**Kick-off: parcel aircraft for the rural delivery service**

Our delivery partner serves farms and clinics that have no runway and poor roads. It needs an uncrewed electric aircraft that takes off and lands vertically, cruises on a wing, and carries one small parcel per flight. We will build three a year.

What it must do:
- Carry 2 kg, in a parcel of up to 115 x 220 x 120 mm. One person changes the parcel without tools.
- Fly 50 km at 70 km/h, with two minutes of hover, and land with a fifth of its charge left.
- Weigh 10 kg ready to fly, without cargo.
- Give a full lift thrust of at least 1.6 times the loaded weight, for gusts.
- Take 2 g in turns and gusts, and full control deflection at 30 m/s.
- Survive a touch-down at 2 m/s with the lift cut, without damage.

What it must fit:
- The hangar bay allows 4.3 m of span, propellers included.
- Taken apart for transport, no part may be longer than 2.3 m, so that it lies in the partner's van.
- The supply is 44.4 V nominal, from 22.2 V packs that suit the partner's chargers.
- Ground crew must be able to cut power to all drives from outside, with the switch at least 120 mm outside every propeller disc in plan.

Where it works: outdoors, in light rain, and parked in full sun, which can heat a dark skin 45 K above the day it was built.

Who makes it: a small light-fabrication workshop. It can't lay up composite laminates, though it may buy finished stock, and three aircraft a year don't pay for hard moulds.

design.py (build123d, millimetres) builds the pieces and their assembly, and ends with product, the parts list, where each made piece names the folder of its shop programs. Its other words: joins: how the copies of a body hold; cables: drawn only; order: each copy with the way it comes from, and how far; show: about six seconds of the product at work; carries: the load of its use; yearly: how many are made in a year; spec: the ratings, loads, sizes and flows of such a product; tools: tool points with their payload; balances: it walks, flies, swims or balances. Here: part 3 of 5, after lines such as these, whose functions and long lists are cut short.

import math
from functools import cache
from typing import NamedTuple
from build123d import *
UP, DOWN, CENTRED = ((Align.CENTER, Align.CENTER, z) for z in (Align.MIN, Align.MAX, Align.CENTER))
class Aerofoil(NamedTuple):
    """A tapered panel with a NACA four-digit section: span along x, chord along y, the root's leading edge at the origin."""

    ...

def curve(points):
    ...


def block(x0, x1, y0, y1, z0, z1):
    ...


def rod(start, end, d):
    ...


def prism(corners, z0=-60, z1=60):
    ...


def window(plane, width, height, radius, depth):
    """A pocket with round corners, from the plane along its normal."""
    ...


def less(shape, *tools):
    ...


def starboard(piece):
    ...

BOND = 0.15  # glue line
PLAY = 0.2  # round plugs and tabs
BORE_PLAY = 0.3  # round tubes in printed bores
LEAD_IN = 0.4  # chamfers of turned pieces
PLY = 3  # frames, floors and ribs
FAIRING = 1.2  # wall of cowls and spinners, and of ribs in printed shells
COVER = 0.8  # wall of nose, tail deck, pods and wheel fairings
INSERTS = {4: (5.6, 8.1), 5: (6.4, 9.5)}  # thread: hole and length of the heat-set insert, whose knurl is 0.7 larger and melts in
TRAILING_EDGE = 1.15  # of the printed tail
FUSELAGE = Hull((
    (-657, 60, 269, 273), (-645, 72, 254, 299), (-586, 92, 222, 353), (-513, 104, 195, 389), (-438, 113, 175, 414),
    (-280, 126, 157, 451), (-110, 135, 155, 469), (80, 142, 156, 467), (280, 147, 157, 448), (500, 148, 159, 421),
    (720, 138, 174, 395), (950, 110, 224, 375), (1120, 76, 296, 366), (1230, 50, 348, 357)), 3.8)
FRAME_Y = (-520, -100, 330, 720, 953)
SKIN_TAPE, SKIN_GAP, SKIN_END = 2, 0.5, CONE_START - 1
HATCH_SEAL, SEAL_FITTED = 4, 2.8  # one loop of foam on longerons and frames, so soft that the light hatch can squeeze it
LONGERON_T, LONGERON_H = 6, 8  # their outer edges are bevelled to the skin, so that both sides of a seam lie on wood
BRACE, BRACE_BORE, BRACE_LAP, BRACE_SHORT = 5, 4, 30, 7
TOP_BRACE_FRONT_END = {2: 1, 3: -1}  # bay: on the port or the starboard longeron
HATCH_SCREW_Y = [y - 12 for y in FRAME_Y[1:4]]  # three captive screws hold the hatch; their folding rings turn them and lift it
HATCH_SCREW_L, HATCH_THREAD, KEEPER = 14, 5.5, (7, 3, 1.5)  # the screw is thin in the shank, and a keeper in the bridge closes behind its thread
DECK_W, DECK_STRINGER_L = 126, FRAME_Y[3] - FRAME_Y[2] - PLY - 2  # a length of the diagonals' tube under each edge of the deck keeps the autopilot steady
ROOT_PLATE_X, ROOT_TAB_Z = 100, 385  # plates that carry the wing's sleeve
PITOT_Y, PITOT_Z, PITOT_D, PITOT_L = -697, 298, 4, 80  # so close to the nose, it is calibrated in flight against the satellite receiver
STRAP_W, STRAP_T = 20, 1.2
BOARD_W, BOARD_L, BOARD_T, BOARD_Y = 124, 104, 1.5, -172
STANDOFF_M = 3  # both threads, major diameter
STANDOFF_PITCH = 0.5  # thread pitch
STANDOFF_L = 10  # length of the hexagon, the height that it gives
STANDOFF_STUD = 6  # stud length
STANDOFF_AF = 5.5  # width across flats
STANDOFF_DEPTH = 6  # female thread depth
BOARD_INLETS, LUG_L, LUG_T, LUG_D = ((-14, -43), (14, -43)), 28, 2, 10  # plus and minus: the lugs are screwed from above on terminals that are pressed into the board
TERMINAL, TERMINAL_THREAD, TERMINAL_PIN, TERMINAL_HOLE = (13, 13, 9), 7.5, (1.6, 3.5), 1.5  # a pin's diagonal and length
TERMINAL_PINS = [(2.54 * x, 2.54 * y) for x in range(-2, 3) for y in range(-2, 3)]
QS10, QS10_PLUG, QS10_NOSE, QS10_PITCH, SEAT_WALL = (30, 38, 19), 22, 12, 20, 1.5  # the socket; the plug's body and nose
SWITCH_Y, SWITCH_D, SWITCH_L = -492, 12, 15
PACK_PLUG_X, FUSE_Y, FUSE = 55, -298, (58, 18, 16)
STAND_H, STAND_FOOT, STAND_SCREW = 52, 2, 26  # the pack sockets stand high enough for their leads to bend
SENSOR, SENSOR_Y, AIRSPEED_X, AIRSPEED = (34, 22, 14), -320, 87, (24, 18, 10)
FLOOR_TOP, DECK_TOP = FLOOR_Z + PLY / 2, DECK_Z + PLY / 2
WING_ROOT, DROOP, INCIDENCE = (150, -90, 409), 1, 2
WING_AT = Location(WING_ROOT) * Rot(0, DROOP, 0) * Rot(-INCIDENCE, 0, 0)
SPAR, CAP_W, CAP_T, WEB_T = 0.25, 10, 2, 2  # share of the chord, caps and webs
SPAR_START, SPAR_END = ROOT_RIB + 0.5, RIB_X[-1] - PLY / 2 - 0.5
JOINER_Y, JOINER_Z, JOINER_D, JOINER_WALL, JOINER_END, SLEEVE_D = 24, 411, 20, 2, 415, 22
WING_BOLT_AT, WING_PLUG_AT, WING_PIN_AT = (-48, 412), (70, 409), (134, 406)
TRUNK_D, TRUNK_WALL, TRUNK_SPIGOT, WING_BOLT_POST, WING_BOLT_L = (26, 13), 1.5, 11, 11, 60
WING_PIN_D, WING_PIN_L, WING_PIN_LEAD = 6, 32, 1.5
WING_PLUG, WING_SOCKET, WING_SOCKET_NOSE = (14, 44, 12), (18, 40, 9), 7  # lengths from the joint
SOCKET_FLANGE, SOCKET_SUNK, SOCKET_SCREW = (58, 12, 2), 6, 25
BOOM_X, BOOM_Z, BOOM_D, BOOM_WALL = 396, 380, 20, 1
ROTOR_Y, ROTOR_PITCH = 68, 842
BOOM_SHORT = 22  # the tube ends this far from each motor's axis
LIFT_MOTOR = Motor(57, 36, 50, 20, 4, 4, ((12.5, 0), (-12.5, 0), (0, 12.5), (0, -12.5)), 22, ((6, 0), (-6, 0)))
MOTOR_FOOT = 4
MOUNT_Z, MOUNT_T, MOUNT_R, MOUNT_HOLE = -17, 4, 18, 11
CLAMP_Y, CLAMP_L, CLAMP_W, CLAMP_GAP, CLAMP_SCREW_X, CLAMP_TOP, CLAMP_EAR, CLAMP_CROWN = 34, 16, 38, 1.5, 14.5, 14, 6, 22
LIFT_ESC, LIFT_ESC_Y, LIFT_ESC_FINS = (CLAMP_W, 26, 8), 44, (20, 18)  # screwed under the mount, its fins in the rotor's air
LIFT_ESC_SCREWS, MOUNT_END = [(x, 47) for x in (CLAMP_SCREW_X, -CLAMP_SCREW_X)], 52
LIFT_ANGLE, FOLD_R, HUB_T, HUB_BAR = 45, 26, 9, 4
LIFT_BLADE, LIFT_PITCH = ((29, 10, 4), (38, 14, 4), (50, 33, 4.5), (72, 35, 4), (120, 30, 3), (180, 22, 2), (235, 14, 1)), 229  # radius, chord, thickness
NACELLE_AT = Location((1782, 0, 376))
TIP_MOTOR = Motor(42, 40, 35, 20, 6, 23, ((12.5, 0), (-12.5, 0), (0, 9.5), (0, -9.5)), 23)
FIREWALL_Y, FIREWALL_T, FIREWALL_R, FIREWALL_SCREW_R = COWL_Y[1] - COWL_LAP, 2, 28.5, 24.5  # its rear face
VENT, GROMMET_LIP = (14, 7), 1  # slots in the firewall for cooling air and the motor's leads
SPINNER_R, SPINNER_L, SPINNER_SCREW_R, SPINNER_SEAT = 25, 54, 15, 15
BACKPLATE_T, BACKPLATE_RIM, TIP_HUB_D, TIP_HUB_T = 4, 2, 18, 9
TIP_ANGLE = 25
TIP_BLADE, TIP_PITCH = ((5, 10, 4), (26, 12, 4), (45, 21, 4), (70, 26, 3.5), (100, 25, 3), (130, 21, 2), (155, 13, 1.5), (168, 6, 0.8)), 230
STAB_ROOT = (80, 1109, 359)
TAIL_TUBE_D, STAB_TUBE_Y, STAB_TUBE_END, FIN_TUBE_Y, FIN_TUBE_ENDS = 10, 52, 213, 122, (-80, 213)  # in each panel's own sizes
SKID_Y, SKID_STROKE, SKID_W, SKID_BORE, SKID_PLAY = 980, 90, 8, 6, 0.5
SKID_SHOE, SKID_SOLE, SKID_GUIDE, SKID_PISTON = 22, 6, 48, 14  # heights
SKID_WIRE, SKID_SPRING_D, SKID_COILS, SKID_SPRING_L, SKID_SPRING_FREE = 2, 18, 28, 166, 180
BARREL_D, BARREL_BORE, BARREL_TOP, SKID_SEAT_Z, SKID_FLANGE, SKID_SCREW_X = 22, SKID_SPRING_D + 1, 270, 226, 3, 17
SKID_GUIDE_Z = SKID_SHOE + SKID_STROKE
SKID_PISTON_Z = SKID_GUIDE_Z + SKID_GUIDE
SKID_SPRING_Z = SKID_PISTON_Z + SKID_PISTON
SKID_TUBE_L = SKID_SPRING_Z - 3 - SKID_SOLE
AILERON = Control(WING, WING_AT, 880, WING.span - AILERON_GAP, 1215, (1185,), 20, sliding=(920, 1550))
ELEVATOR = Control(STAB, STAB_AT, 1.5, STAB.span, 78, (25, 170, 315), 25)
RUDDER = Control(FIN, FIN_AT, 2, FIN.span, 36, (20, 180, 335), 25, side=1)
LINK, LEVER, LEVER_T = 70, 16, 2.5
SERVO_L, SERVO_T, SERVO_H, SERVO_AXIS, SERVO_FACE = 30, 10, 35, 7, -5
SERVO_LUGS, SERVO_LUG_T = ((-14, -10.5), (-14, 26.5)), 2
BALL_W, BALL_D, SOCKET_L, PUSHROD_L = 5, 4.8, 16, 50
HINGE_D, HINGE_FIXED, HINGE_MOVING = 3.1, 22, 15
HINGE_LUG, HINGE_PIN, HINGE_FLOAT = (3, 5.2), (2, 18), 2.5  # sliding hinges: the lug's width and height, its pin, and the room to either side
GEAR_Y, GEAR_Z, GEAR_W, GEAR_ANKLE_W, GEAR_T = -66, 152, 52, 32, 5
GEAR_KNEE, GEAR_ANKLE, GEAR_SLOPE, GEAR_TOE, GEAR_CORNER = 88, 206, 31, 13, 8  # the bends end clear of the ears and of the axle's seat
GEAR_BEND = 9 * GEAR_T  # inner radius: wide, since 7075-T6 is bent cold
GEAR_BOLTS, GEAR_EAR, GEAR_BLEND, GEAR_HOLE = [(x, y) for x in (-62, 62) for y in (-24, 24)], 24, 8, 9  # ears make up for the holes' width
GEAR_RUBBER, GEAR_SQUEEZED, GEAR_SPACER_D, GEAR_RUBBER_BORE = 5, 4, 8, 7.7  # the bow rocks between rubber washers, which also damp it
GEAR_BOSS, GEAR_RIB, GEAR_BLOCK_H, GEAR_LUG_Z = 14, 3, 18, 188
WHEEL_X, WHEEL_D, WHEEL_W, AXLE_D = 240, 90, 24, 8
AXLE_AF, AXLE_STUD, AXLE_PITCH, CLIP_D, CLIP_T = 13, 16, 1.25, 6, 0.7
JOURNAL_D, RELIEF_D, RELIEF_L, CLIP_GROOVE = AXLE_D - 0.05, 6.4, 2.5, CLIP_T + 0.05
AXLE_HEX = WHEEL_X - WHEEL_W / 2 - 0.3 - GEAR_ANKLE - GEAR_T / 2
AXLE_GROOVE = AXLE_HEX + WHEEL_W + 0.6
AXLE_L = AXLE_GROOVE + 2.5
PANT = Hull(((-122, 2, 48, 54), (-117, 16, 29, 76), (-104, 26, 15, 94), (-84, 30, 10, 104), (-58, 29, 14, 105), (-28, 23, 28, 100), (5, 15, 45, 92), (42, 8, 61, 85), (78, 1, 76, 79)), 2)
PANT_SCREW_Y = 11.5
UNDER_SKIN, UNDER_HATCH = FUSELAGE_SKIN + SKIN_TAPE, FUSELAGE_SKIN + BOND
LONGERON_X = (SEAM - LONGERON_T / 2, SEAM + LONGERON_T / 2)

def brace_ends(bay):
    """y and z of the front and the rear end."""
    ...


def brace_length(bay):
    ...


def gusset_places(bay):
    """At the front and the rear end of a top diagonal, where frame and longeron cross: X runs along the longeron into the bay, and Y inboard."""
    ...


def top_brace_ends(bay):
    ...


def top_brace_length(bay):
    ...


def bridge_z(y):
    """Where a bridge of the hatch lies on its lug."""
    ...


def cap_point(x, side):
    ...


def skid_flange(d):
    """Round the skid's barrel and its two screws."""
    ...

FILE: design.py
BACKPLATE_SPIGOT, BACKPLATE_BORE = SPINNER_R - FAIRING - 0.3, TIP_MOTOR.shaft + 0.05


def make_backplate():
    with BuildPart() as plate:
        Cylinder(SPINNER_R, BACKPLATE_RIM, align=(Align.CENTER, Align.CENTER, Align.MIN))
        Cylinder(BACKPLATE_SPIGOT, BACKPLATE_T, align=(Align.CENTER, Align.CENTER, Align.MIN))
        chamfer(plate.edges().group_by(Axis.Z)[-1], LEAD_IN)
        Hole(BACKPLATE_BORE / 2)
        with Locations((0, SPINNER_SCREW_R), (0, -SPINNER_SCREW_R)):
            Hole(1.5)  # M3
    return plate.part


def spinner_cone(radius, start, tip):
    with BuildPart() as cone:
        with BuildSketch(Plane.XZ):
            with BuildLine():
                Polyline((0, tip), (0, start), (radius, start), (radius, BACKPLATE_T + 1))
                Spline((radius, BACKPLATE_T + 1), (0.72 * radius, 0.6 * tip), (0, tip), tangents=((0, 1), (-1, 0.55)))
            make_face()
        revolve(axis=Axis.Z)
    return cone.part


def make_spinner():
    tip = BACKPLATE_RIM + SPINNER_L
    posts = [rod((0, y, BACKPLATE_T), (0, y, tip), 8.6) for y in (SPINNER_SCREW_R, -SPINNER_SCREW_R)]
    with BuildPart() as spinner:
        add(spinner_cone(SPINNER_R, BACKPLATE_RIM + 0.1, tip))
        add(less(spinner_cone(SPINNER_R - FAIRING, 0, tip - 2.5), *posts), mode=Mode.SUBTRACT)
        with BuildSketch(Plane.YZ):  # the blades pass here
            with Locations((0, BACKPLATE_T + TIP_HUB_T / 2)):
                RectangleRounded(14, 16, 4)
        extrude(amount=SPINNER_R + 1, both=True, mode=Mode.SUBTRACT)
        for y in (SPINNER_SCREW_R, -SPINNER_SCREW_R):
            add(rod((0, y, SPINNER_SEAT + 1), (0, y, tip), 6), mode=Mode.SUBTRACT)
            add(rod((0, y, 0), (0, y, tip), 3.3), mode=Mode.SUBTRACT)
    return spinner.part


# ---------------------------------------------------------------- landing gear

ANKLE_Z = -GEAR_T / 2 - (GEAR_ANKLE - GEAR_KNEE) * math.tan(math.radians(GEAR_SLOPE))
AXLE_Z = WHEEL_D / 2 - GEAR_Z
KNEE_REACH, ANKLE_REACH = ((GEAR_BEND + GEAR_T / 2) * math.tan(math.radians(angle / 2)) for angle in (GEAR_SLOPE, 90 - GEAR_SLOPE))  # of each bend, from its corner
LEG_L = (GEAR_ANKLE - GEAR_KNEE) / math.cos(math.radians(GEAR_SLOPE)) - KNEE_REACH - ANKLE_REACH  # straight between the bends, where it tapers


def gear_ears():
    """A length of the strip with its four ears, which blend into it."""
    x, y = GEAR_BOLTS[-1]
    with BuildSketch() as ears:
        Rectangle(2 * x + GEAR_EAR + 2 * GEAR_BLEND + 0.2, GEAR_W)
        with GridLocations(2 * x, 1, 2, 1):
            SlotCenterToCenter(2 * y, GEAR_EAR, rotation=90)
        fillet([v for v in ears.vertices() if abs(abs(v.Y) - GEAR_W / 2) < 0.01 and abs(v.X) < x - 1], GEAR_BLEND)
        Rectangle(2 * (GEAR_KNEE - KNEE_REACH), 2 * GEAR_W, mode=Mode.INTERSECT)
    return ears.sketch


def make_gear_bow():
    leg = [(GEAR_KNEE, -GEAR_T / 2), (GEAR_ANKLE, ANKLE_Z), (GEAR_ANKLE, AXLE_Z - GEAR_TOE)]
    with BuildPart() as bow:
        with BuildSketch(Plane.XZ):
            with BuildLine():
                FilletPolyline(*[(-x, z) for x, z in leg[::-1]], *leg, radius=GEAR_BEND + GEAR_T / 2)
            trace(line_width=GEAR_T)
        extrude(amount=GEAR_W / 2, both=True)
        for place in both(Pos(GEAR_KNEE, 0, -GEAR_T / 2) * Rot(0, GEAR_SLOPE, 0) * Pos(KNEE_REACH, 0, 0), own="y"):
            for side in (1, -1):
                corners = [(0, GEAR_W / 2), (LEG_L, GEAR_ANKLE_W / 2), (2 * LEG_L, GEAR_ANKLE_W / 2), (2 * LEG_L, GEAR_W), (0, GEAR_W)]
                add(place * prism([(x, side * y) for x, y in corners]), mode=Mode.SUBTRACT)
        fillet(bow.edges().filter_by(Axis.X).group_by(Axis.Z)[0], GEAR_CORNER)
        with BuildSketch():
            add(gear_ears())
        extrude(amount=-GEAR_T)
        with Locations(*GEAR_BOLTS):
            Hole(GEAR_HOLE / 2)
        with BuildSketch(Plane.YZ):
            with Locations((0, AXLE_Z)):
                Circle(AXLE_D / 2 + 0.05)
                with Locations((PANT_SCREW_Y, 0), (-PANT_SCREW_Y, 0)):
                    Circle(1.6)
        extrude(amount=GEAR_ANKLE + GEAR_T, both=True, mode=Mode.SUBTRACT)
    return bow.part


def make_gear_block():
    """A frame whose cheeks lap on the lower longerons' gussets and butt on the front wing frame; its four bosses reach through the belly."""
    half, front, (x, row) = LONGERON_X[0] - BOND, FRAME_Y[1] + PLY / 2 + BOND - GEAR_Y, GEAR_BOLTS[-1]
    low = FUSELAGE.height(GEAR_Y, half, -1, UNDER_SKIN) + 0.6 - GEAR_Z
    with BuildPart() as seat:
        with BuildSketch(Plane.XY.offset(low)):
            Rectangle(2 * half, 2 * row + GEAR_RIB)
            RectangleRounded(2 * (half - GEAR_RIB), 2 * row - GEAR_RIB, 3, mode=Mode.SUBTRACT)
            with Locations(*[(side * (half + x) / 2, front) for side in (1, -1)]):
                Rectangle(half - x, -row - front, align=(Align.CENTER, Align.MIN))
        extrude(amount=GEAR_BLOCK_H)
        with Locations(*[(x, y, GEAR_SQUEEZED) for x, y in GEAR_BOLTS]):
            Cylinder(GEAR_BOSS / 2, low + GEAR_BLOCK_H - GEAR_SQUEEZED, align=UP)
            Hole(INSERTS[4][0] / 2)
    return seat.part


def make_axle():
    journal, stud, relief = JOURNAL_D / 2, AXLE_D / 2, RELIEF_D / 2
    with BuildPart() as axle:
        with BuildSketch():
            RegularPolygon(AXLE_AF / 2, 6, major_radius=False)
        extrude(amount=AXLE_HEX)
        with BuildSketch(Plane.XZ):  # M8 stud with its relief; journal with a groove for a DIN 6799 clip
            Polygon((0, -AXLE_STUD), (relief, -AXLE_STUD), (stud, stud - relief - AXLE_STUD), (stud, -RELIEF_L), (relief, -RELIEF_L), (relief, 0), (journal, AXLE_HEX),
                    (journal, AXLE_GROOVE), (CLIP_D / 2, AXLE_GROOVE), (CLIP_D / 2, AXLE_GROOVE + CLIP_GROOVE), (journal, AXLE_GROOVE + CLIP_GROOVE),
                    (journal, AXLE_L - LEAD_IN), (journal - LEAD_IN, AXLE_L), (0, AXLE_L), align=None)
        revolve(axis=Axis.Z)
    return axle.part


@cache
def make_port_wheel_fairing():
    face, z = GEAR_ANKLE + GEAR_T / 2 - WHEEL_X, WHEEL_D / 2
    pad = window(Plane.YZ.offset(face).shift_origin((face, GEAR_Y, z)), GEAR_ANKLE_W - 2, AXLE_AF + 9, 5, 11)
    with BuildPart() as pant:
        add(PANT.solid())
        add(pad)
        add(less(PANT.solid(COVER, PANT.rows[0][0] + 3, 60), pad), mode=Mode.SUBTRACT)
        with BuildSketch():
            with Locations((0, GEAR_Y)):
                RectangleRounded(WHEEL_W + 5, WHEEL_D + 4, 12)
            with Locations((-10, GEAR_Y)):  # it drops over the axle
                Rectangle(54, AXLE_AF + 2.5)
        extrude(amount=z, mode=Mode.SUBTRACT)
        add(rod((face - 1, GEAR_Y, z), (0, GEAR_Y, z), AXLE_AF + 2.5), mode=Mode.SUBTRACT)
        for y in (GEAR_Y + PANT_SCREW_Y, GEAR_Y - PANT_SCREW_Y):
            add(rod((face - 1, y, z), (face + 12, y, z), 2.3), mode=Mode.SUBTRACT)
    return pant.part


def make_starboard_wheel_fairing():
    return starboard(make_port_wheel_fairing())


def skid_seat(low, high, play):
    """The room for the skid's square tube."""
    half = (SKID_W + play) / 2
    return block(-half, half, -half, half, low, high)


def make_skid_shoe():
    """It stands on z = 0; at the end of the stroke its collar meets the barrel."""
    with BuildPart() as shoe:
        with BuildSketch(Plane.YZ):
            with Locations((0, 6)):
                SlotOverall(36, 12)
        extrude(amount=7, both=True)
        fillet(shoe.edges().filter_by(Plane.YZ), 2.5)
        add(window(Plane.XY.offset(SKID_SOLE), SKID_W + 4, SKID_W + 4, 2, SKID_SHOE - SKID_SOLE))
        add(skid_seat(SKID_SOLE, SKID_SHOE, BORE_PLAY), mode=Mode.SUBTRACT)
    return shoe.part


def make_skid_barrel():
    """A square guide for the tube, a bore for piston and spring, and a flange; its z is the product's."""
    with BuildPart() as barrel:
        with BuildSketch(Plane.XZ):
            Polygon((0, SKID_GUIDE_Z), (7.5, SKID_GUIDE_Z), (7.5, SKID_PISTON_Z - 10), (BARREL_D / 2, SKID_PISTON_Z - 2), (BARREL_D / 2, BARREL_TOP - LEAD_IN),
                    (BARREL_D / 2 - LEAD_IN, BARREL_TOP), (0, BARREL_TOP), align=None)
        revolve(axis=Axis.Z)
        with BuildSketch(Plane.XY.offset(SKID_SEAT_Z)):
            add(skid_flange(BARREL_D + 4))
            with GridLocations(2 * SKID_SCREW_X, 1, 2, 1):
                Circle(1.6, mode=Mode.SUBTRACT)
        extrude(amount=-SKID_FLANGE)
        add([skid_seat(SKID_GUIDE_Z, BARREL_TOP, SKID_PLAY), rod((0, 0, SKID_PISTON_Z), (0, 0, BARREL_TOP), BARREL_BORE)], mode=Mode.SUBTRACT)
    return barrel.part


def make_skid_piston():
    with BuildPart() as piston:
        Cylinder((BARREL_BORE - SKID_PLAY) / 2, SKID_PISTON, align=UP)
        chamfer(piston.edges().filter_by(GeomType.CIRCLE), LEAD_IN)
        add(skid_seat(0, SKID_SOLE + SKID_TUBE_L - SKID_PISTON_Z, BORE_PLAY), mode=Mode.SUBTRACT)
    return piston.part


def make_skid_spring():
    """At its fitted length; the coils are drawn as a tube"""
    return tube(SKID_SPRING_D, SKID_SPRING_D - 2 * SKID_WIRE, SKID_SPRING_L)


# ---------------------------------------------------------------- bought parts


def tube(d, bore, length, align=UP):
    with BuildPart() as piece:
        Cylinder(d / 2, length, align=align)
        if bore:
            Hole(bore / 2)
    return piece.part


def cap_screw(d, length):
    head, key = {2: (3.8, 1.5), 3: (5.5, 2.5), 4: (7, 3), 5: (8.5, 4)}[d]
    with BuildPart() as screw:
        Cylinder(d / 2, length, align=DOWN)
        Cylinder(head / 2, d, align=UP)
        with BuildSketch(Plane.XY.offset(d)):
            RegularPolygon(key / 2, 6, major_radius=False)
        extrude(amount=-0.55 * d, mode=Mode.SUBTRACT)
    return screw.part


def tapping_screw(d, length):
    head, high = {2.2: (2.1, 1.8), 2.9: (2.75, 2.4)}[d]
    with BuildPart() as screw:
        with BuildSketch(Plane.XZ):
            Polygon((0, -length), (0.1 * d, -length), (d / 2, 0.8 * d - length), (d / 2, 0), (head, 0), (head, 0.55 * high), (0.65 * head, high), (0, high), align=None)
        revolve(axis=Axis.Z)
        with Locations((0, 0, high)):
            Box(d, 0.2 * d, high, mode=Mode.SUBTRACT)
            Box(0.2 * d, d, high, mode=Mode.SUBTRACT)
    return screw.part


def lock_nut(d):
    flats, hexagon, high = {2: (4, 1.6, 2.2), 6: (10, 5.2, 7), 8: (13, 6.8, 9.2)}[d]
    with BuildPart() as nut:
        with BuildSketch():
            RegularPolygon(flats / 2, 6, major_radius=False)
        extrude(amount=hexagon)
        Cylinder(0.46 * flats, high, align=UP)
        Hole(d / 2)
    return nut.part


def plain_nut(d):
    with BuildPart() as nut:
        with BuildSketch():
            RegularPolygon({2: 4, 3: 5.5}[d] / 2, 6, major_radius=False)
        extrude(amount=0.8 * d)
        Hole(d / 2)
    return nut.part


def make_standoff():
    up, down = (Align.CENTER, Align.CENTER, Align.MIN), (Align.CENTER, Align.CENTER, Align.MAX)
    with BuildPart() as standoff:
        Cylinder(0.59 * STANDOFF_AF, STANDOFF_L, align=up)
        chamfer(standoff.edges().filter_by(GeomType.CIRCLE), 0.08 * STANDOFF_AF)  # turned ends, which cut the hexagon's corners
        with BuildSketch():
            RegularPolygon(STANDOFF_AF / 2, 6, major_radius=False, rotation=30)
        extrude(amount=STANDOFF_L, mode=Mode.INTERSECT)
        with Locations((0, 0, STANDOFF_L)):
            Cylinder(STANDOFF_M / 2, STANDOFF_DEPTH, align=down, mode=Mode.SUBTRACT)  # female thread, at its major diameter
        Cylinder(STANDOFF_M / 2 - 0.65 * STANDOFF_PITCH, 1.5 * STANDOFF_PITCH, align=down)  # undercut
        with Locations((0, 0, -1.5 * STANDOFF_PITCH)):
            Cylinder(STANDOFF_M / 2, STANDOFF_STUD - 1.5 * STANDOFF_PITCH, align=down)  # stud
        chamfer(standoff.edges().group_by(Axis.Z)[0], 0.6 * STANDOFF_PITCH)
    return standoff.part


def make_grommet():
    with BuildPart() as grommet:
        with BuildSketch():
            SlotOverall(*VENT)
        extrude(amount=FIREWALL_T / 2, both=True)
        with BuildSketch(Plane.XY.offset(FIREWALL_T / 2), Plane.XY.offset(-FIREWALL_T / 2 - GROMMET_LIP)):
            SlotOverall(*[size + 2 * GROMMET_LIP for size in VENT])
        extrude(amount=GROMMET_LIP)
        with BuildSketch():
            SlotOverall(*[size - 3 * GROMMET_LIP for size in VENT])
        extrude(amount=FIREWALL_T + GROMMET_LIP, both=True, mode=Mode.SUBTRACT)
    return grommet.part


def make_axle_clip():
    with BuildPart() as clip:
        with BuildSketch():
            Circle(6)
            Circle(CLIP_D / 2, mode=Mode.SUBTRACT)
            Polygon((0, 2.6), (7, 4), (7, -4), (0, -2.6), align=None, mode=Mode.SUBTRACT)
        extrude(amount=CLIP_T)
    return clip.part


def dowel(d, length):
    with BuildPart() as pin:
        Cylinder(d / 2, length, align=UP)
        chamfer(pin.edges().filter_by(GeomType.CIRCLE), d / 10)
    return pin.part


def melt_insert(d):
    """Drawn as it sits in its hole; the knurl is left out"""
    hole, length = INSERTS[d]
    return tube(hole + 0.04, d, length, DOWN)


def make_hatch_screw():
    """Its ring lies folded round the head."""
    with BuildPart() as screw:
        Cylinder(1.4, HATCH_SCREW_L, align=DOWN)
        with Locations((0, 0, -HATCH_SCREW_L)):
            Cylinder(2, HATCH_THREAD, align=UP)
        Cylinder(5, 1.2, align=UP)
        Cylinder(3, 3.5, align=UP)
        with Locations((0, 0, 2.5)):
            Torus(6, 0.8, major_angle=180)
        add(rod((-6.8, 0, 2.5), (6.8, 0, 2.5), 1.8))
    return screw.part


def square_tube(width, bore, length):
    with BuildPart() as bar:
        with BuildSketch():
            Rectangle(width, width)
            Rectangle(bore, bore, mode=Mode.SUBTRACT)
        extrude(amount=length / 2, both=True)
    return bar.part


def brace(bay):
    return square_tube(BRACE, BRACE_BORE, brace_length(bay))


def make_lift_controller():
    """Its face on the mount is z = 0."""
    width, length, height = LIFT_ESC
    with BuildPart() as controller:
        with BuildSketch():
            RectangleRounded(width, length, 2)
            with Locations(*[(x, y - LIFT_ESC_Y) for x, y in LIFT_ESC_SCREWS]):
                Circle(1.6, mode=Mode.SUBTRACT)
        extrude(amount=-height)
        with BuildSketch(Plane.XY.offset(-height)):
            with GridLocations((LIFT_ESC_FINS[0] - 1) / 4, 1, 5, 1):
                Rectangle(1, length)
        extrude(amount=-LIFT_ESC_FINS[1])
    return controller.part


def make_power_terminal():
    """It stands on z = 0. The corners of its square pins bite into the holes' plating."""
    with BuildPart() as terminal:
        Box(*TERMINAL, align=UP)
        with BuildSketch():
            with Locations(*TERMINAL_PINS):
                RegularPolygon(TERMINAL_PIN[0] / 2, 4, rotation=45)
        extrude(amount=-TERMINAL_PIN[1])
        with Locations((0, 0, TERMINAL[2])):
            Hole(2.5, TERMINAL_THREAD)
    return terminal.part


def make_cable_lug():
    """Its barrel points along X."""
    with BuildPart() as lug:
        with BuildSketch():
            with Locations((7, 0)):
                SlotCenterToCenter(14, LUG_D + 1)
            Circle(2.65, mode=Mode.SUBTRACT)
        extrude(amount=LUG_T)
        add(rod((12, 0, LUG_D / 2 + 0.1), (LUG_L, 0, LUG_D / 2 + 0.1), LUG_D))
    return lug.part


def motor_base(motor):
    with BuildPart() as base:
        with BuildSketch():
            Circle(0.43 * motor.bell)
            with PolarLocations(0.43 * motor.bell, 4, 45):
                Circle(0.14 * motor.bell, mode=Mode.SUBTRACT)
            with Locations(*motor.feet):
                Circle(1.5, mode=Mode.SUBTRACT)
        extrude(amount=MOTOR_FOOT)
        add(block(-5, 5, 0.35 * motor.bell, motor.leads + 2, 1.2, MOTOR_FOOT))  # the leads leave here
        Cylinder(0.2 * motor.stator, motor.height - 6, align=UP)  # the tube with the two ball bearings
        Hole(0.1 * motor.stator + 0.1)
    return base.part


def motor_stator(motor):
    with BuildPart() as stator:
        with Locations((0, 0, motor.height / 2)):
            Cylinder(motor.stator / 2, motor.stack)
            Cylinder(motor.stator / 2 - 1.5, motor.stack + 6)  # the coils' heads
            Cylinder(0.2 * motor.stator, motor.height, mode=Mode.SUBTRACT)
            with PolarLocations(0.42 * motor.stator, 12):
                Box(0.3 * motor.stator, 0.04 * motor.stator, motor.height, mode=Mode.SUBTRACT)
    return stator.part


def motor_bell(motor):
    with BuildPart() as bell:
        with BuildSketch(Plane.XY.offset(MOTOR_FOOT + 0.5)):
            Circle(motor.bell / 2)
            Circle(motor.stator / 2 + 0.25, mode=Mode.SUBTRACT)  # steel ring and magnets
        extrude(amount=motor.height - MOTOR_FOOT - 3)
        with BuildSketch(Plane.XY.offset(motor.height - 3.5)):
            Circle(motor.bell / 2)
            with PolarLocations(4.5 + motor.stator / 4, 6, 30):
                Circle(motor.stator / 4 - 6, mode=Mode.SUBTRACT)
        extrude(amount=2)
        chamfer(bell.edges().group_by(Axis.Z)[-1].sort_by(SortBy.LENGTH)[-1], 1)
        add(rod((0, 0, motor.height - 5.5), (0, 0, motor.height), 18))
        add(rod((0, 0, 0.5), (0, 0, motor.height - 1), 0.2 * motor.stator))
        add(rod((0, 0, motor.height - 1), (0, 0, motor.height + motor.stud), motor.shaft))
        for x, y in motor.prop_holes:
            add(rod((x, y, motor.height - 5.5), (x, y, motor.height), 3), mode=Mode.SUBTRACT)
    return bell.part


def blade(stations, pitch, hand, steepest):
    """A twisted blade along x that pushes toward +z; hand 1 turns anticlockwise about z."""
    wires = []
    for radius, chord, thickness in stations:
        section, angle = Aerofoil(1, 100, 100, 0, thickness / chord, 0.03, 0.5, TRAILING_EDGE), min(math.degrees(math.atan(pitch / (2 * math.pi * radius))), steepest)
        upper, lower = ([section.point(0, (k / 5) ** 2, side) for k in range(6)] for side in (1, -1))
        points = [Vector(radius, hand * (42 - p.Y) * chord / 100, (p.Z - 3) * chord / 100).rotate(Axis.X, hand * angle) for p in upper[::-1] + lower[1:]]
        wires.append(Wire([curve(points), Edge.make_line(points[-1], points[0])]))
    return Solid.make_loft(wires, ruled=True)


def lift_propeller(hand):
    """Two folding blades under a hub bar; the origin is the face on the motor, and thrust is toward +z."""
    with BuildPart() as propeller:
        with BuildSketch(Plane.XY.offset(-HUB_T)):
            SlotCenterToCenter(2 * FOLD_R, 12)
        extrude(amount=HUB_BAR)
        Cylinder(9, HUB_T, align=DOWN)
        with PolarLocations(0, 2):
            add(rod((FOLD_R, 0, -HUB_T - 9), (FOLD_R, 0, 1 - HUB_T), 14))  # the blade's root
            add(rod((FOLD_R, 0, -HUB_T - 12), (FOLD_R, 0, HUB_BAR - HUB_T + 1.5), 6))  # its pivot bolt
            add(Pos(0, 0, -HUB_T - 6.5) * blade(LIFT_BLADE, LIFT_PITCH, hand, 28))
        Hole(LIFT_MOTOR.shaft / 2 + 0.05)
        with Locations(*LIFT_MOTOR.prop_holes):
            Hole(1.6)
    return propeller.part


def tip_propeller(hand):
    with BuildPart() as propeller:
        Cylinder(TIP_HUB_D / 2, TIP_HUB_T, align=UP)
        with PolarLocations(0, 2):
            add(Pos(0, 0, TIP_HUB_T / 2 + 0.5) * blade(TIP_BLADE, TIP_PITCH, hand, 28))
        Hole(TIP_MOTOR.shaft / 2 + 0.05)
    return propeller.part


def make_servo():
    with BuildPart() as case:
        add(block(SERVO_FACE - SERVO_H, SERVO_FACE, -SERVO_AXIS, SERVO_L - SERVO_AXIS, -SERVO_T / 2, SERVO_T / 2))
        fillet(case.edges().filter_by(Axis.X), 1)
        with BuildSketch():
            with Locations((SERVO_LUGS[0][0], SERVO_L / 2 - SERVO_AXIS)):
                SlotCenterToCenter(SERVO_LUGS[1][1] - SERVO_LUGS[0][1], 7, rotation=90)
            with Locations(*SERVO_LUGS):
                Circle(1.2, mode=Mode.SUBTRACT)
        extrude(amount=SERVO_LUG_T / 2, both=True)
        add(rod((SERVO_FACE, 0, 0), (SERVO_FACE + 1.2, 0, 0), 8))
        add(rod((SERVO_FACE - 5, 0, 0), (0, 0, 0), 5.1), mode=Mode.SUBTRACT)
    return case.part


def make_servo_arm():
    with BuildPart() as arm:
        with BuildSketch(Plane.YZ):
            Polygon((-3.8, 0), (-2.8, -LEVER), (2.8, -LEVER), (3.8, 0), align=None)
            Circle(4.2)
            with Locations((0, -LEVER)):
                Circle(2.8)
                Circle(1.05, mode=Mode.SUBTRACT)
        extrude(amount=-LEVER_T)
        add(rod((SERVO_FACE - 4.8, 0, 0), (1, 0, 0), 5))
        add(rod((SERVO_FACE + 1.4, 0, 0), (0, 0, 0), 8))
    return arm.part


def make_link_ball():
    with BuildPart() as ball:
        Sphere(BALL_D / 2)
        Cylinder(1.6, BALL_W)
        Hole(1.02)
    return ball.part


def make_link_socket():
    with BuildPart() as socket:
        Cylinder(3.7, 2.8)
        add(rod((0, 3.2, 0), (0, SOCKET_L, 0), 4.2))
        Sphere(BALL_D / 2 + 0.04, mode=Mode.SUBTRACT)
        add(rod((0, SOCKET_L - 8, 0), (0, SOCKET_L, 0), 2), mode=Mode.SUBTRACT)
    return socket.part


def make_hinge_fork():
    with BuildPart() as fork:
        add(rod((-2, 0, 0), (2, 0, 0), 4))
        add(rod((0, -HINGE_FIXED, 0), (0, -1, 0), HINGE_D))
        add(rod((-0.8, 0, 0), (0.8, 0, 0), 4.4), mode=Mode.SUBTRACT)
        add(rod((-2, 0, 0), (2, 0, 0), 1.2))
    return fork.part


def make_hinge_eye():
    with BuildPart() as eye:
        add(rod((-0.7, 0, 0), (0.7, 0, 0), 4))
        add(block(-0.7, 0.7, 0, 3, -1.2, 1.2))
        add(rod((0, 2.3, 0), (0, HINGE_MOVING, 0), HINGE_D))
        add(rod((-1, 0, 0), (1, 0, 0), 1.3), mode=Mode.SUBTRACT)
    return eye.part


def make_wheel():
    with BuildPart() as wheel:
        Cylinder(WHEEL_D / 2, WHEEL_W)
        fillet(wheel.edges().filter_by(GeomType.CIRCLE), WHEEL_W / 2 - 1)
        with BuildSketch(Plane.XY.offset(WHEEL_W / 2), Plane.XY.offset(4 - WHEEL_W / 2)):
            Circle(22)
            Circle(7, mode=Mode.SUBTRACT)
        extrude(amount=-4, mode=Mode.SUBTRACT)
        Hole(AXLE_D / 2 + 0.05)
    return wheel.part


def case(size, radius=2):
    """The outside of a bought unit that stands on z = 0."""
    with BuildPart() as unit:
        with BuildSketch():
            RectangleRounded(size[0], size[1], radius)
        extrude(amount=size[2])
        fillet(unit.edges().group_by(Axis.Z)[-1], radius / 2)
    return unit.part

def strap(width, height):
    """A hook-and-loop strap round a load and the floor that it stands on."""
    with BuildPart() as band:
        with BuildSketch(Plane.XZ):
            with Locations((0, (height - PLY) / 2)):
                RectangleRounded(width + 2 * STRAP_T, height + PLY + 2 * STRAP_T, STRAP_T)
                Rectangle(width, height + PLY, mode=Mode.SUBTRACT)
        extrude(amount=STRAP_W / 2, both=True)
    return band.part


def make_wing_socket():
    """The live half, on the fuselage; the joint is at x = 0. Its contact block floats 1 mm in the flange, and is drawn in one with it"""
    length, width, height = WING_SOCKET
    with BuildPart() as socket:
        add(window(Plane.YZ.offset(-length), width, height, 2, length + WING_SOCKET_NOSE))
        chamfer(socket.edges().group_by(Axis.X)[-1], 1.5)
        with BuildSketch(Plane.YZ.offset(-SOCKET_SUNK)):
            RectangleRounded(*SOCKET_FLANGE[:2], 2)
            with GridLocations(2 * SOCKET_SCREW, 1, 2, 1):
                Circle(1.2, mode=Mode.SUBTRACT)
        extrude(amount=SOCKET_FLANGE[2])
        with BuildSketch(Plane.YZ):
            with GridLocations(6, 1, 6, 1):
                Circle(1.9)
        extrude(amount=WING_SOCKET_NOSE, mode=Mode.SUBTRACT)
    return socket.part


def make_wing_plug():
    """The wing's half, with its pins inside a shroud."""
    length, width, height = WING_PLUG
    with BuildPart() as plug:
        add(window(Plane.YZ, width, height, 2, length))
        add(window(Plane.YZ, *[size + 2 * PLAY for size in WING_SOCKET[1:]], 2, WING_SOCKET_NOSE + 0.5), mode=Mode.SUBTRACT)
        with BuildSketch(Plane.YZ.offset(2)):
            with GridLocations(6, 1, 6, 1):
                Circle(1.75)
        extrude(amount=WING_SOCKET_NOSE)
    return plug.part


def qs10_socket():
    """Its mouth is at the origin, and its leads leave toward +X."""
    length, width, height = QS10
    with BuildPart() as socket:
        add(window(Plane.YZ, width, height, 2, length))
        add(window(Plane.YZ, width - 3, height - 3, 1, QS10_NOSE), mode=Mode.SUBTRACT)
    return socket.part


def qs10_plug(looped):
    _, width, height = QS10
    with BuildPart() as plug:
        add(window(Plane.YZ, width, height, 2, -QS10_PLUG))
        add(window(Plane.YZ, width - 2.96, height - 2.96, 1, QS10_NOSE - PLAY))
        if looped:
            with Locations((-QS10_PLUG - 4, 0, 0)):
                Torus(13, 4)
    return plug.part


def make_arming_switch():
    with BuildPart() as switch:
        Cylinder(SWITCH_D / 2, SWITCH_L, align=UP)
        Cylinder(SWITCH_D / 2 + 1, 1.5, align=DOWN)
    return switch.part


def make_pitot_tube():
    with BuildPart() as pitot:
        Cylinder(PITOT_D / 2, PITOT_L, align=UP)
        fillet(pitot.edges().group_by(Axis.Z)[0], 1.2)
        Hole(0.6)
    return pitot.part


def make_gnss():
    with BuildPart() as puck:
        Cylinder(25, 14, align=UP)
        fillet(puck.edges().group_by(Axis.Z)[-1], 5)
    return puck.part


def make_spar_cap():
    with BuildPart() as cap:
        Box(round((cap_point(SPAR_END, 1) - cap_point(SPAR_START, 1)).length), CAP_W, CAP_T)
    return cap.part


# ---------------------------------------------------------------- places


def opposite(place, own="x"):
    """The same place on the starboard side, for a mirrored piece or one that is symmetric along its own axis."""
    plane, over = Plane(place), lambda v: Vector(-v.X, v.Y, v.Z)
    return Location(Plane(over(plane.origin), x_dir=over(plane.x_dir) * (-1 if own == "x" else 1), z_dir=over(plane.z_dir) * (-1 if own == "z" else 1)))


def both(*places, own="x"):
    return [*places, *(opposite(place, own) for place in places)]


def facing(at, way):
    return Location(Plane(at, z_dir=way))


def flat_at(plane, offset):
    return plane.offset(offset).location


def linkages(*own_places, own="x"):
    """Places on the five linkages: ailerons and elevator halves, port first, and the rudder."""
    port = [[control.place * control.link_at() * place for place in own_places] for control in (AILERON, ELEVATOR, RUDDER)]
    return both(*port[0], own=own) + both(*port[1], own=own) + port[2]


def hinge_places():
    port = [[control.place * control.hinge_at(x) for x in control.hinges] for control in (AILERON, ELEVATOR, RUDDER)]
    return both(*port[0]) + both(*port[1]) + port[2]


def sliding_hinges(*numbers):
    return both(*[WING_AT * AILERON.hinge_at(AILERON.sliding[n]) for n in numbers])


def braces(bay):
    front, rear = brace_ends(bay)
    return both(Location(Plane((LONGERON_X[1] + BOND + BRACE / 2, *tuple((front + rear) / 2)[:2]), x_dir=(1, 0, 0), z_dir=(0, *tuple(rear - front)[:2]))))


def top_brace_at(bay):
    front, rear = top_brace_ends(bay)
    return Location(Plane((front + rear) / 2, x_dir=Plane(gusset_places(bay)[0]).z_dir, z_dir=rear - front))


ALONG_X = Rot(0, 90, 0)
STARBOARD_WING_AT = opposite(WING_AT)
GUSSETS = [place for bay in TOP_BRACE_FRONT_END for place in gusset_places(bay)]
SERVO_AT, ARM_END, HORN_END = Pos(0, -LINK, 0), Pos(0, -LINK, -LEVER), Pos(0, 0, -LEVER)
PODS = [Location((x, ROTOR_Y + way * ROTOR_PITCH / 2, BOOM_Z), (0, 0, 90 + 90 * way)) for x in (BOOM_X, -BOOM_X) for way in (-1, 1)]
LIFT_HANDS = (-1, 1, 1, -1)
LIFT_MOTORS = [pod * Pos(0, 0, MOUNT_Z) * Rot(180, 0, 0) for pod in PODS]
LIFT_HUBS = [pod * Pos(0, 0, MOUNT_Z - LIFT_MOTOR.height) * Rot(0, 0, -hand * LIFT_ANGLE) for pod, hand in zip(PODS, LIFT_HANDS)]
NACELLES = both(NACELLE_AT)
FORWARD = Rot(90, 0, 0)
TIP_MOTORS = [nacelle * Pos(0, FIREWALL_Y - FIREWALL_T, 0) * FORWARD for nacelle in NACELLES]
TIP_HUBS = [motor * Pos(0, 0, TIP_MOTOR.height) * Rot(0, 0, -side * TIP_ANGLE) for motor, side in zip(TIP_MOTORS, (1, -1))]
GEAR_AT = Pos(0, GEAR_Y, GEAR_Z)
AXLE_AT = Pos(GEAR_ANKLE + GEAR_T / 2, GEAR_Y, WHEEL_D / 2) * ALONG_X
BOARD_AT = Pos(0, BOARD_Y, FLOOR_TOP + STANDOFF_L)
PACK_PLUGS = [Location(Plane((side * PACK_PLUG_X, FUSE_Y - side * QS10_PITCH / 2, FLOOR_TOP + STAND_H + QS10[0]), x_dir=(0, 0, -1), z_dir=(-side, 0, 0))) for side in (1, -1)]
STAND_SCREWS = [plug * facing((QS10[0] + STAND_H - STAND_FOOT, y, 0), (-1, 0, 0)) for plug in PACK_PLUGS for y in (STAND_SCREW, -STAND_SCREW)]
TERMINALS = [BOARD_AT * Pos(x, y, BOARD_T) for x, y in BOARD_INLETS]
LUGS = [terminal * Pos(0, 0, TERMINAL[2]) * Rot(0, 0, -90) for terminal in TERMINALS]
SENSOR_AT = Pos(0, SENSOR_Y, FLOOR_TOP)
GEAR_MOUNTS = [GEAR_AT * facing((x, y, GEAR_SQUEEZED), (0, 0, -1)) for x, y in GEAR_BOLTS]
GEAR_SPACER_L = GEAR_T + 2 * GEAR_SQUEEZED
WING_BOLTS = both(facing((ROOT_PLATE_X - PLY / 2, *WING_BOLT_AT), (-1, 0, 0)))
BOOM_ENDS = [pod * facing((0, BOOM_SHORT, 0), (0, 1, 0)) for pod in PODS]
AIRSPEED_AT = Location(Plane((AIRSPEED_X, FRAME_Y[0] + PLY / 2, PITOT_Z), x_dir=(0, 0, 1), z_dir=(0, 1, 0)))
HATCH_LUGS = [Pos(0, y, bridge_z(y)) for y in HATCH_SCREW_Y]
JOINER_AT = Pos(0, JOINER_Y, JOINER_Z) * ALONG_X
SLEEVE_BORE, CENTRE_SLEEVE, WING_SLEEVE = JOINER_D + 0.1, 2 * WING_ROOT[0] - 1, JOINER_END - WING_ROOT[0] - 0.5
SKID_AT = Pos(0, SKID_Y, 0)


# ---------------------------------------------------------------- parts list

LIME, BLACK, ANODISED = "#8abb1a paint", "#141414 paint", "black anodised"
PLYWOOD, NYLON, SHEET = ("plywood", "plywood"), "PA12", "PC"
SIDES = (("Port", 1), ("Starboard", -1))
PODS_NAMED = ("port front", "port rear", "starboard front", "starboard rear")
CONTROLS = (  # name, control, side, fixed piece, moving pieces with the one that has the horn first
    ("port aileron", AILERON, 1, "Port servo frame-1", ("Port inner aileron-1", "Port outer aileron-1")),
    ("starboard aileron", AILERON, -1, "Starboard servo frame-1", ("Starboard inner aileron-1", "Starboard outer aileron-1")),
    ("port elevator", ELEVATOR, 1, "Port stabiliser-1", ("Port elevator-1",)),
    ("starboard elevator", ELEVATOR, -1, "Starboard stabiliser-1", ("Starboard elevator-1",)),
    ("rudder", RUDDER, 1, "Fin-1", ("Rudder-1",)))
RIBS = ("Rib A", "Rib B", "Rib C", "Rib D", "Rib E", "Tip rib")
BRACES = ("Nose brace", "Cargo brace", "Deck brace", "Tail brace")
TOP_BRACES = dict(zip(TOP_BRACE_FRONT_END, ("Deck top brace", "Tail top brace")))
BRIDGES = ("Front bridge", "Middle bridge", "Rear bridge")
FLANKS, BELLIES = ("front flank", "flank", "rear flank"), ("Front belly", "Belly", "Rear belly")
FRAMES = ("Nose frame-1", "Front wing frame-1", "Rear wing frame-1", "Deck frame-1", "Tail frame-1")


def made(material, finish, *names, **more):
    return {name: {"folder": name.lower().replace(" ", "_"), "material": material, "finish": finish, **more} for name in names}


def handed(*names):
    return [f"{side} {name}" for name in names for side, _ in SIDES]


def standard(size, *names):
    return {name: {"bought": size} for name in names}


def unit(name, material, finish, grams, **more):
    return {"bought": name, "material": material, "finish": finish, "grams": grams, **more}


def thread(d, pitch, start, end, male=False):
    return {"male": male, "d": d, "pitch": pitch, "from": list(start), "to": list(end)}


def copies(name, count=1, which=0):
    """The copies of one set: the first set is 0."""
    return [f"{name}-{which * count + k + 1}" for k in range(count)]


def one(name, which):
    return f"{name}-{which + 1}"


def point(place, at=(0, 0, 0), side=1):
    x, y, z = (place * Pos(at)).position
    return [round(side * x, 3), round(y, 3), round(z, 3)]


def way(place, along, side=1):
    x, y, z = (place * Pos(along)).position - place.position
    return [round(side * x, 5), round(y, 5), round(z, 5)]


LIFT_UNIT = "brushless outrunner motor 5020, 200 KV, 44.4 V, 26 A continuous, 39 A peak, shaft 4"
TIP_UNIT = "brushless outrunner motor 3520, 200 KV, 44.4 V, 9 A continuous, 16 A peak, shaft M6"
SERVO_UNIT = "digital wing servo 30 x 10 x 35, steel gears, sealed case, 7.4 V, 1 N m"
PIECES = {
    **made(*PLYWOOD, *[name[:-2] for name in FRAMES], *handed("upper longeron", "lower longeron"), "Root plate", "Battery tray", "Cargo floor", "Avionics deck",
           "Tray stringer", "Floor stringer", "Corner gusset", "Hatch rail", "Hatch former", "Cargo lid", "Cargo cleat", "Spar web", "Web doubler", "Rear web", "Wing stringer", *RIBS),
    **made("plywood", LIME, *handed("upper skin")),
    **made("plywood", BLACK, *handed("lower skin")),
    **made(SHEET, BLACK, *handed(*FLANKS), *BELLIES),
    **made(SHEET, LIME, *handed("leading edge"), "Hatch"),
    **made(NYLON, LIME, "Nose", "Cowl", "Fin", "Rudder", *handed("inner aileron", "outer aileron", "nacelle", "pylon", "stabiliser", "elevator")),
    **made(NYLON, BLACK, "Chin", "Arming panel", "Tail deck", "Tail cone", "Spinner", "Upper pod", "Lower pod", "Gear block", "Skid shoe", "Skid barrel",
           *handed("root fairing", "wheel fairing")),
    **made(NYLON, "white plastic", "Cargo box", "Socket stand", "Hinge block", "Inner hinge lug", "Outer hinge lug", "Hatch lug", *BRIDGES, "Boom key", "Boom bush",
           "Lug cover", "Skid piston", *handed("root rib", "boom rib", "servo frame")),
    **made("aluminium 7075-T6", ANODISED, "Boom", "Gear bow"),
    **made("aluminium 6061-T6", ANODISED, "Motor mount", threads=[thread(3, 0.5, (x, CLAMP_Y, -CLAMP_GAP / 2), (x, CLAMP_Y, MOUNT_Z)) for x in (CLAMP_SCREW_X, -CLAMP_SCREW_X)]
           + [thread(3, 0.5, (x, y, MOUNT_Z + MOUNT_T), (x, y, MOUNT_Z)) for x, y in LIFT_ESC_SCREWS]),
    **made("aluminium 6061-T6", ANODISED, "Clamp cap", threads=[thread(3, 0.5, (0, 0, CLAMP_TOP), (0, 0, BOOM_D / 2))]),
    **made("aluminium 6061-T6", ANODISED, "Backplate", threads=[thread(3, 0.5, (0, y, BACKPLATE_T), (0, y, 0)) for y in (SPINNER_SCREW_R, -SPINNER_SCREW_R)]),
    **made("aluminium 6061-T6", "aluminium", "Firewall"),
    **made("aluminium 7075-T6", ANODISED, "Axle", threads=[thread(AXLE_D, AXLE_PITCH, (0, 0, -RELIEF_L), (0, 0, -AXLE_STUD), male=True)]),
    **made("FR4", "green", "Power board"),

    "Spar cap": unit(f"pultruded carbon strip {CAP_W} x {CAP_T}", "carbon fibre", "black", 48),
    **{name: unit(f"square carbon tube {BRACE} x {BRACE}, bore {BRACE_BORE}, {length} long", "carbon fibre", "black", round(0.014 * length, 1))
       for name, length in (*[(name, brace_length(bay)) for bay, name in enumerate(BRACES)], *[(name, top_brace_length(bay)) for bay, name in TOP_BRACES.items()],
                            ("Deck stringer", DECK_STRINGER_L))},
    "Wing joiner": unit(f"carbon tube {JOINER_D} x {JOINER_WALL}", "carbon fibre", "black", 147),
    "Centre sleeve": unit(f"carbon sleeve tube {SLEEVE_D} x {SLEEVE_BORE}, {CENTRE_SLEEVE} long", "carbon fibre", "black", 29),
    "Wing sleeve": unit(f"cross-wound carbon sleeve tube {SLEEVE_D} x {SLEEVE_BORE}, {WING_SLEEVE} long", "carbon fibre", "black", 26),  # it carries the boom's twist
    "Stabiliser tube": unit(f"carbon tube {TAIL_TUBE_D} x 1, {2 * (STAB_ROOT[0] + STAB_TUBE_END)} long", "carbon fibre", "black", 26),
    "Fin tube": unit(f"carbon tube {TAIL_TUBE_D} x 1, {FIN_TUBE_ENDS[1] - FIN_TUBE_ENDS[0]} long", "carbon fibre", "black", 13),
    "Skid tube": unit(f"square carbon tube {SKID_W} x {SKID_W}, bore {SKID_BORE}, {SKID_TUBE_L} long", "carbon fibre", "black", 7),
    "Skid spring": unit(f"compression spring, wire {SKID_WIRE}, outside {SKID_SPRING_D}, free length {SKID_SPRING_FREE}, {SKID_COILS} active coils, 1.42 N/mm, ground ends, zinc-plated",
                        "spring steel", "zinc steel", 37),
    "Skin tape": unit(f"double-sided tape of closed-cell EPDM sponge, {SKIN_TAPE} thick, 150 kg/m3, in strips {PLY} and {LONGERON_T} wide", "foam", "black foam", 18),
    "Hatch seal": unit(f"self-adhesive strip of semi-closed-cell EPDM foam, {PLY} wide, {HATCH_SEAL} thick, 4 kPa at half its thickness, 2.8 m", "foam", "black foam", 5),
    "Wheel": unit(f"foam wheel {WHEEL_D} x {WHEEL_W} with nylon hub, bore {AXLE_D}", "PA6", "black rubber", 32),
    "Hinge fork": unit("pinned hinge point 3.1", "PA6", "white plastic", 0.3),
    "Hinge eye": unit("pinned hinge point 3.1", "PA6", "white plastic", 0.2),
    "Link ball": unit("ball link M2", "brass C360", "brass", 0.4),
    "Link socket": unit("ball link M2", "PA6", "black plastic", 0.3, threads=[thread(2, 0.4, (0, SOCKET_L, 0), (0, SOCKET_L - 8, 0))]),
    "Battery strap": unit(f"hook-and-loop strap {STRAP_W} x 450", "fabric", "red fabric", 8, flexible=True),
    "Cargo strap": unit(f"hook-and-loop strap {STRAP_W} x 650", "fabric", "red fabric", 11, flexible=True),
    "Standoff": unit(f"male-female hexagon standoff M3 x {STANDOFF_L} + 6, 5.5 across flats, brass", "brass", "brass", 2.23,
                     threads=[thread(3, 0.5, (0, 0, -0.75), (0, 0, -STANDOFF_STUD), male=True), thread(3, 0.5, (0, 0, STANDOFF_L), (0, 0, STANDOFF_L - STANDOFF_DEPTH))]),
    "Grommet": unit(f"oval rubber grommet {VENT[0]} x {VENT[1]} for {FIREWALL_T} mm plate", "rubber", "black rubber", 0.3),
    "Gear rubber": unit(f"rubber washer {GEAR_RUBBER_BORE} x {GEAR_BOSS} x {GEAR_RUBBER}, EPDM 70 Shore A", "rubber", "black rubber", 0.6),
    "Gear washer": unit("large washer ISO 7093 M4, 4.3 x 12 x 1", "mild steel S235", "zinc steel", 0.8),
    "Screw keeper": unit("rubber retaining washer for captive M4 screws, 3 x 7 x 1.5, 90 Shore A", "rubber", "black rubber", 0.1),
    "Gear spacer": unit(f"aluminium spacer {GEAR_SPACER_D} x 4.3 x {GEAR_SPACER_L}", "aluminium 6061-T6", "aluminium", 1.2),
    "Hatch screw": unit(f"captive screw M4 x {HATCH_SCREW_L} with folding ring and locking patch", "stainless steel 303", "blackened steel", 2.5,
                        threads=[thread(4, 0.7, (0, 0, HATCH_THREAD - HATCH_SCREW_L), (0, 0, -HATCH_SCREW_L), male=True)]),
    **{name: unit(f"heat-set brass insert M{d} x {INSERTS[d][1]}, {INSERTS[d][0] + 0.7:.1f} over its knurl, for a {INSERTS[d][0]} hole", "brass C360", "brass", grams,
                  threads=[thread(d, pitch, (0, 0, 0), (0, 0, -INSERTS[d][1]))])
       for name, d, pitch, grams in (("Gear insert", 4, 0.7, 0.8), ("Hatch insert", 4, 0.7, 0.8), ("Root insert", 5, 0.8, 1))},
    "Damper": unit("self-adhesive foam damper 12 x 12 x 5", "foam", "orange foam", 0.2),
    "Pitot tube": unit(f"pitot-static tube {PITOT_D} x {PITOT_L}", "aluminium 6061-T6", "black", 4),

    "Lift motor base": unit(LIFT_UNIT, "aluminium 6061-T6", ANODISED, 45, threads=[thread(3, 0.5, (x, y, 0), (x, y, MOTOR_FOOT)) for x, y in LIFT_MOTOR.feet]),
    "Lift motor stator": unit(LIFT_UNIT, "copper", "copper", 147),
    "Lift motor bell": unit(LIFT_UNIT, "aluminium 6061-T6", ANODISED, 88,
                            threads=[thread(3, 0.5, (x, y, LIFT_MOTOR.height), (x, y, LIFT_MOTOR.height - 5.5)) for x, y in LIFT_MOTOR.prop_holes]),
    "Tip motor base": unit(TIP_UNIT, "aluminium 6061-T6", ANODISED, 28, threads=[thread(3, 0.5, (x, y, 0), (x, y, MOTOR_FOOT)) for x, y in TIP_MOTOR.feet]),
    "Tip motor stator": unit(TIP_UNIT, "copper", "copper", 90),
    "Tip motor bell": unit(TIP_UNIT, "aluminium 6061-T6", ANODISED, 72,
                           threads=[thread(6, 1, (0, 0, TIP_MOTOR.height + 10), (0, 0, TIP_MOTOR.height + TIP_MOTOR.stud), male=True)]),
    "Anticlockwise lift propeller": unit("folding carbon propeller 18.5 x 9, anticlockwise", "carbon fibre", "black", 42),
    "Clockwise lift propeller": unit("folding carbon propeller 18.5 x 9, clockwise", "carbon fibre", "black", 42),
    "Port tip propeller": unit("carbon propeller 13.2 x 9, left-hand", "carbon fibre", "black", 22),
    "Starboard tip propeller": unit("carbon propeller 13.2 x 9, right-hand", "carbon fibre", "black", 22),
    "Servo": unit(SERVO_UNIT, "aluminium 6061-T6", "red paint", 26),
    "Servo arm": unit(SERVO_UNIT, "aluminium 6061-T6", ANODISED, 2),
    "Lift controller": unit("brushless speed controller 12S, 52 V, 40 A, in a finned aluminium case, with plug-in leads", "aluminium 6061-T6", ANODISED, 36),
    "Tip controller": unit("brushless speed controller 12S, 52 V, 25 A, with plug-in leads and capacitors for a long supply", "aluminium 6061-T6", "blue plastic", 24),
    "Battery": unit("lithium-polymer battery pack 6S, 22.2 V, 10 Ah, 25 C, with protection board and thermistor", "PVC", "blue plastic", 1375),
    "Arming socket": unit("QS10-S anti-spark socket, 180 A continuous", "PA6", "yellow plastic", 24),
    "Arming plug": unit("QS10 loop plug, main switch, 180 A continuous", "PA6", "black plastic", 36),
    "Arming switch": unit("piezo safety switch with lamp, no moving part, 5 V", "ABS", "black plastic", 5),
    "Pack socket": unit("QS10 socket, 180 A continuous", "PA6", "yellow plastic", 22),
    "Pack plug": unit("QS10 plug, 180 A continuous", "PA6", "yellow plastic", 20),
    "Cable lug": unit("copper tube lug 16 mm2, M5", "copper", "zinc steel", 6),
    "Power terminal": unit("press-fit power terminal with M5 thread, 13 x 13, 25 pins at 2.54, tinned brass, 250 A", "brass C360", "zinc steel", 12,
                           threads=[thread(5, 0.8, (0, 0, TERMINAL[2]), (0, 0, TERMINAL[2] - TERMINAL_THREAD))]),
    "Lug washer": unit("conical spring washer DIN 6796 M5, 5.3 x 11 x 1.2, drawn pressed flat", "spring steel", "zinc steel", 0.7),
    "Main fuse": unit("bolt-down MIDI fuse 200 A, 58 V, in a covered holder", "PA6", "black plastic", 30),
    "Current sensor": unit("Hall current sensor 250 A, 5 V, with covered M5 terminals", "PA6", "black plastic", 20),
    "Servo regulator": unit("switching servo regulator, 12S in, 7.4 V out, 15 A continuous, 20 A peak", "aluminium 6061-T6", "blue plastic", 36),
    "Wing plug": unit("shrouded blind-mate plug, 6 x 40 A and 8 signals", "PA6", "green plastic", 10),
    "Wing socket": unit("float-mount blind-mate socket, touch-proof, 1 mm of float, 6 x 40 A and 8 signals", "PA6", "green plastic", 12),
    "Autopilot": unit("autopilot with inertial sensors and barometer, 5 V, 2.5 W", "ABS", "dark grey plastic", 35),
    "Satellite receiver": unit("satellite receiver with compass, 5 V", "ABS", "black plastic", 32),
    "Telemetry radio": unit("telemetry radio 433 MHz, 5 V", "ABS", "black plastic", 22),
    "Control receiver": unit("radio control receiver 2.4 GHz, 5 V", "ABS", "black plastic", 10),
    "Airspeed sensor": unit("differential pressure sensor, 5 V", "ABS", "black plastic", 5),

    # Machine screws and nuts without a nylon ring go in with medium threadlocker; the wing bolts have a locking patch.
    **standard("ISO4762 M2x12", "Link screw"),
    **standard("ISO4762 M3x6", "Tip motor screw", "Board screw"),
    **standard("ISO4762 M3x8", "Lift motor screw", "Cover screw"),
    **standard("ISO4762 M3x10", "Stand screw"),
    **standard("ISO4762 M3x12", "Pylon screw", "Controller screw"),
    **standard("ISO4762 M3x14", "Propeller screw"),
    **standard("ISO4762 M3x16", "Clamp screw", "Spinner screw"),
    **standard("ISO4762 M4x20", "Gear screw"),
    **standard("ISO4762 M5x10", "Lug screw"),
    **standard(f"ISO4762 M5x{WING_BOLT_L}", "Wing bolt"),
    **standard("ISO4026 M3x6", "Clocking screw"),
    **standard("TAPPING 2.2x6.5", "Cowl screw", "Servo screw", "Socket screw"),
    **standard("TAPPING 2.9x9.5", "Firewall screw", "Tail screw", "Panel screw"),
    **standard("TAPPING 2.9x13", "Fairing screw", "Skid screw"),
    **standard("TAPPING 2.9x16", "Pod screw"),
    **standard("ISO4032 M2", "Jam nut"),
    **standard("ISO10511 M2", "Link nut"),
    **standard("ISO4032 M3", "Standoff nut", "Stand nut"),
    **standard("ISO10511 M6", "Propeller nut"),
    **standard(f"ISO10511 M{AXLE_D}", "Axle nut"),
    **standard("ISO7089 M5", "Wing washer"),
    **standard("ISO7089 M6", "Propeller washer"),
    **standard("INSERT M3x6", "Boom insert"),
    **standard(f"ISO2338 {HINGE_PIN[0]}x{HINGE_PIN[1]}", "Hinge pin"),
    **standard(f"ISO2338 {WING_PIN_D}x{WING_PIN_L}", "Incidence pin"),
    **standard(f"DIN6799 {CLIP_D}", "Axle clip"),
    **standard(f"ROD M2x{PUSHROD_L}", "Pushrod"),
}


# ---------------------------------------------------------------- axes


def hinge(name, at, axis, on="airframe", travel=None):
    return {"name": name, "type": "hinge", "on": on, "moves": name, "at": at, "axis": axis, **({"range": [-travel, travel]} if travel else {})}


def hinge_copies(name, k):
    """Those of one control surface."""
    first = sum(len(control.hinges) for _, control, *_ in CONTROLS[:k])
    return [one(name, first + n) for n in range(len(CONTROLS[k][1].hinges))]


def hinge_pins(k):
    return copies("Hinge pin", len(CONTROLS[k][1].sliding), k)


def mechanism():
    """Bodies, joints, loops and drives. Each propeller's axis points the way it pulls."""
    bodies, joints, loops, drives = {"airframe": [FRAMES[1]]}, [], [], []
    # At the take-off mass of 14.75 kg a front rotor hovers with 38 N at 6,100 rpm, 0.99 N m and 21 A, a rear one with 34 N and 0.87 N m.
    # At 7,900 rpm, 1.6 N m and 35 A each gives 63 N, and the four 1.7 times the weight.
    # Their blades are drawn spread; their folding is left out
    for k, (name, hub, hand) in enumerate(zip(PODS_NAMED, LIFT_HUBS, LIFT_HANDS)):
        name, propeller = f"{name} rotor", one("Anticlockwise lift propeller" if hand > 0 else "Clockwise lift propeller", k // 2)
        bodies[name] = [one("Lift motor bell", k), propeller, *copies("Propeller screw", 2, k)]
        joints.append(hinge(name, point(hub), [0, 0, 1]))
        drives.append({"joint": name, "by": [one("Lift motor stator", k), one("Lift motor bell", k)], "rated": 1.2, "peak": 1.8, "speed": 7900 * 6})
    for k, (side, _) in enumerate(SIDES):
        name = f"{side.lower()} tip propeller"
        bodies[name] = [f"{side} tip propeller-1", *[one(piece, k) for piece in ("Tip motor bell", "Backplate", "Propeller washer", "Propeller nut", "Spinner")], *copies("Spinner screw", 2, k)]
        joints.append(hinge(name, point(TIP_HUBS[k]), [0, -1, 0]))
        drives.append({"joint": name, "by": [one("Tip motor stator", k), one("Tip motor bell", k)], "rated": 0.4, "peak": 0.7, "speed": 8000 * 6})
    for k, (name, control, side, _, moving) in enumerate(CONTROLS):
        link, arm, pushrod = control.place * control.link_at(), f"{name} servo", f"{name} pushrod"
        axis = [side * v for v in way(link, (1, 0, 0), side)]
        arm_end, horn_end = ([one(piece, 2 * k + end) for piece in ("Link ball", "Link screw", "Link nut")] for end in (0, 1))
        bodies[arm], bodies[pushrod] = [one("Servo arm", k), *arm_end], [one("Pushrod", k), *copies("Link socket", 2, k), *copies("Jam nut", 2, k)]
        bodies[name] = [*moving, *hinge_copies("Hinge eye", k), *hinge_pins(k), *horn_end]
        joints += [hinge(arm, point(link * SERVO_AT, side=side), axis, travel=control.travel),
                   hinge(pushrod, point(link * ARM_END, (BALL_W / 2, 0, 0), side), axis, on=arm),  # ball links that swing in one plane
                   hinge(name, point(link, side=side), axis, travel=control.travel)]
        loops.append({"between": [pushrod, name], "at": point(link * HORN_END, (BALL_W / 2, 0, 0), side), "axis": axis})
        drives.append({"joint": arm, "by": [one("Servo", k), one("Servo arm", k)], "rated": 0.35, "peak": 1.0, "speed": 400})
    for k, (side, sign) in enumerate(SIDES):
        bodies[f"{side.lower()} wheel"] = [one("Wheel", k)]
        joints.append(hinge(f"{side.lower()} wheel", [sign * WHEEL_X, GEAR_Y, WHEEL_D / 2], [1, 0, 0]))
    bodies["tail skid"] = ["Skid tube-1", "Skid shoe-1", "Skid piston-1"]
    joints.append({"name": "tail skid", "type": "slide", "on": "airframe", "moves": "tail skid", "at": [0, SKID_Y, SKID_PISTON_Z], "axis": [0, 0, 1], "range": [0, SKID_STROKE]})
    stops = [{"joint": "tail skid", "at": at, "between": [copy, "Skid barrel-1"]} for at, copy in ((0, "Skid piston-1"), (SKID_STROKE, "Skid shoe-1"))]
    springs = [{"copy": "Skid spring-1", "from": ["tail skid", [0, SKID_Y, SKID_SPRING_Z]], "to": ["airframe", [0, SKID_Y, SKID_SPRING_Z + SKID_SPRING_L]]}]
    return {"bodies": bodies, "joints": joints, "loops": loops, "drives": drives, "stops": stops, "springs": springs}


def rotors(turns):
    return {f"{name} rotor": 360 * turns * hand for name, hand in zip(PODS_NAMED, LIFT_HANDS)}


def propellers(turns):
    """The inboard blades rise, against the tip vortex."""
    return {f"{side.lower()} tip propeller": -360 * turns * sign for side, sign in SIDES}


# ---------------------------------------------------------------- joins


def joined(how, piece, *others):
    return [[piece, other, how] for other in others]
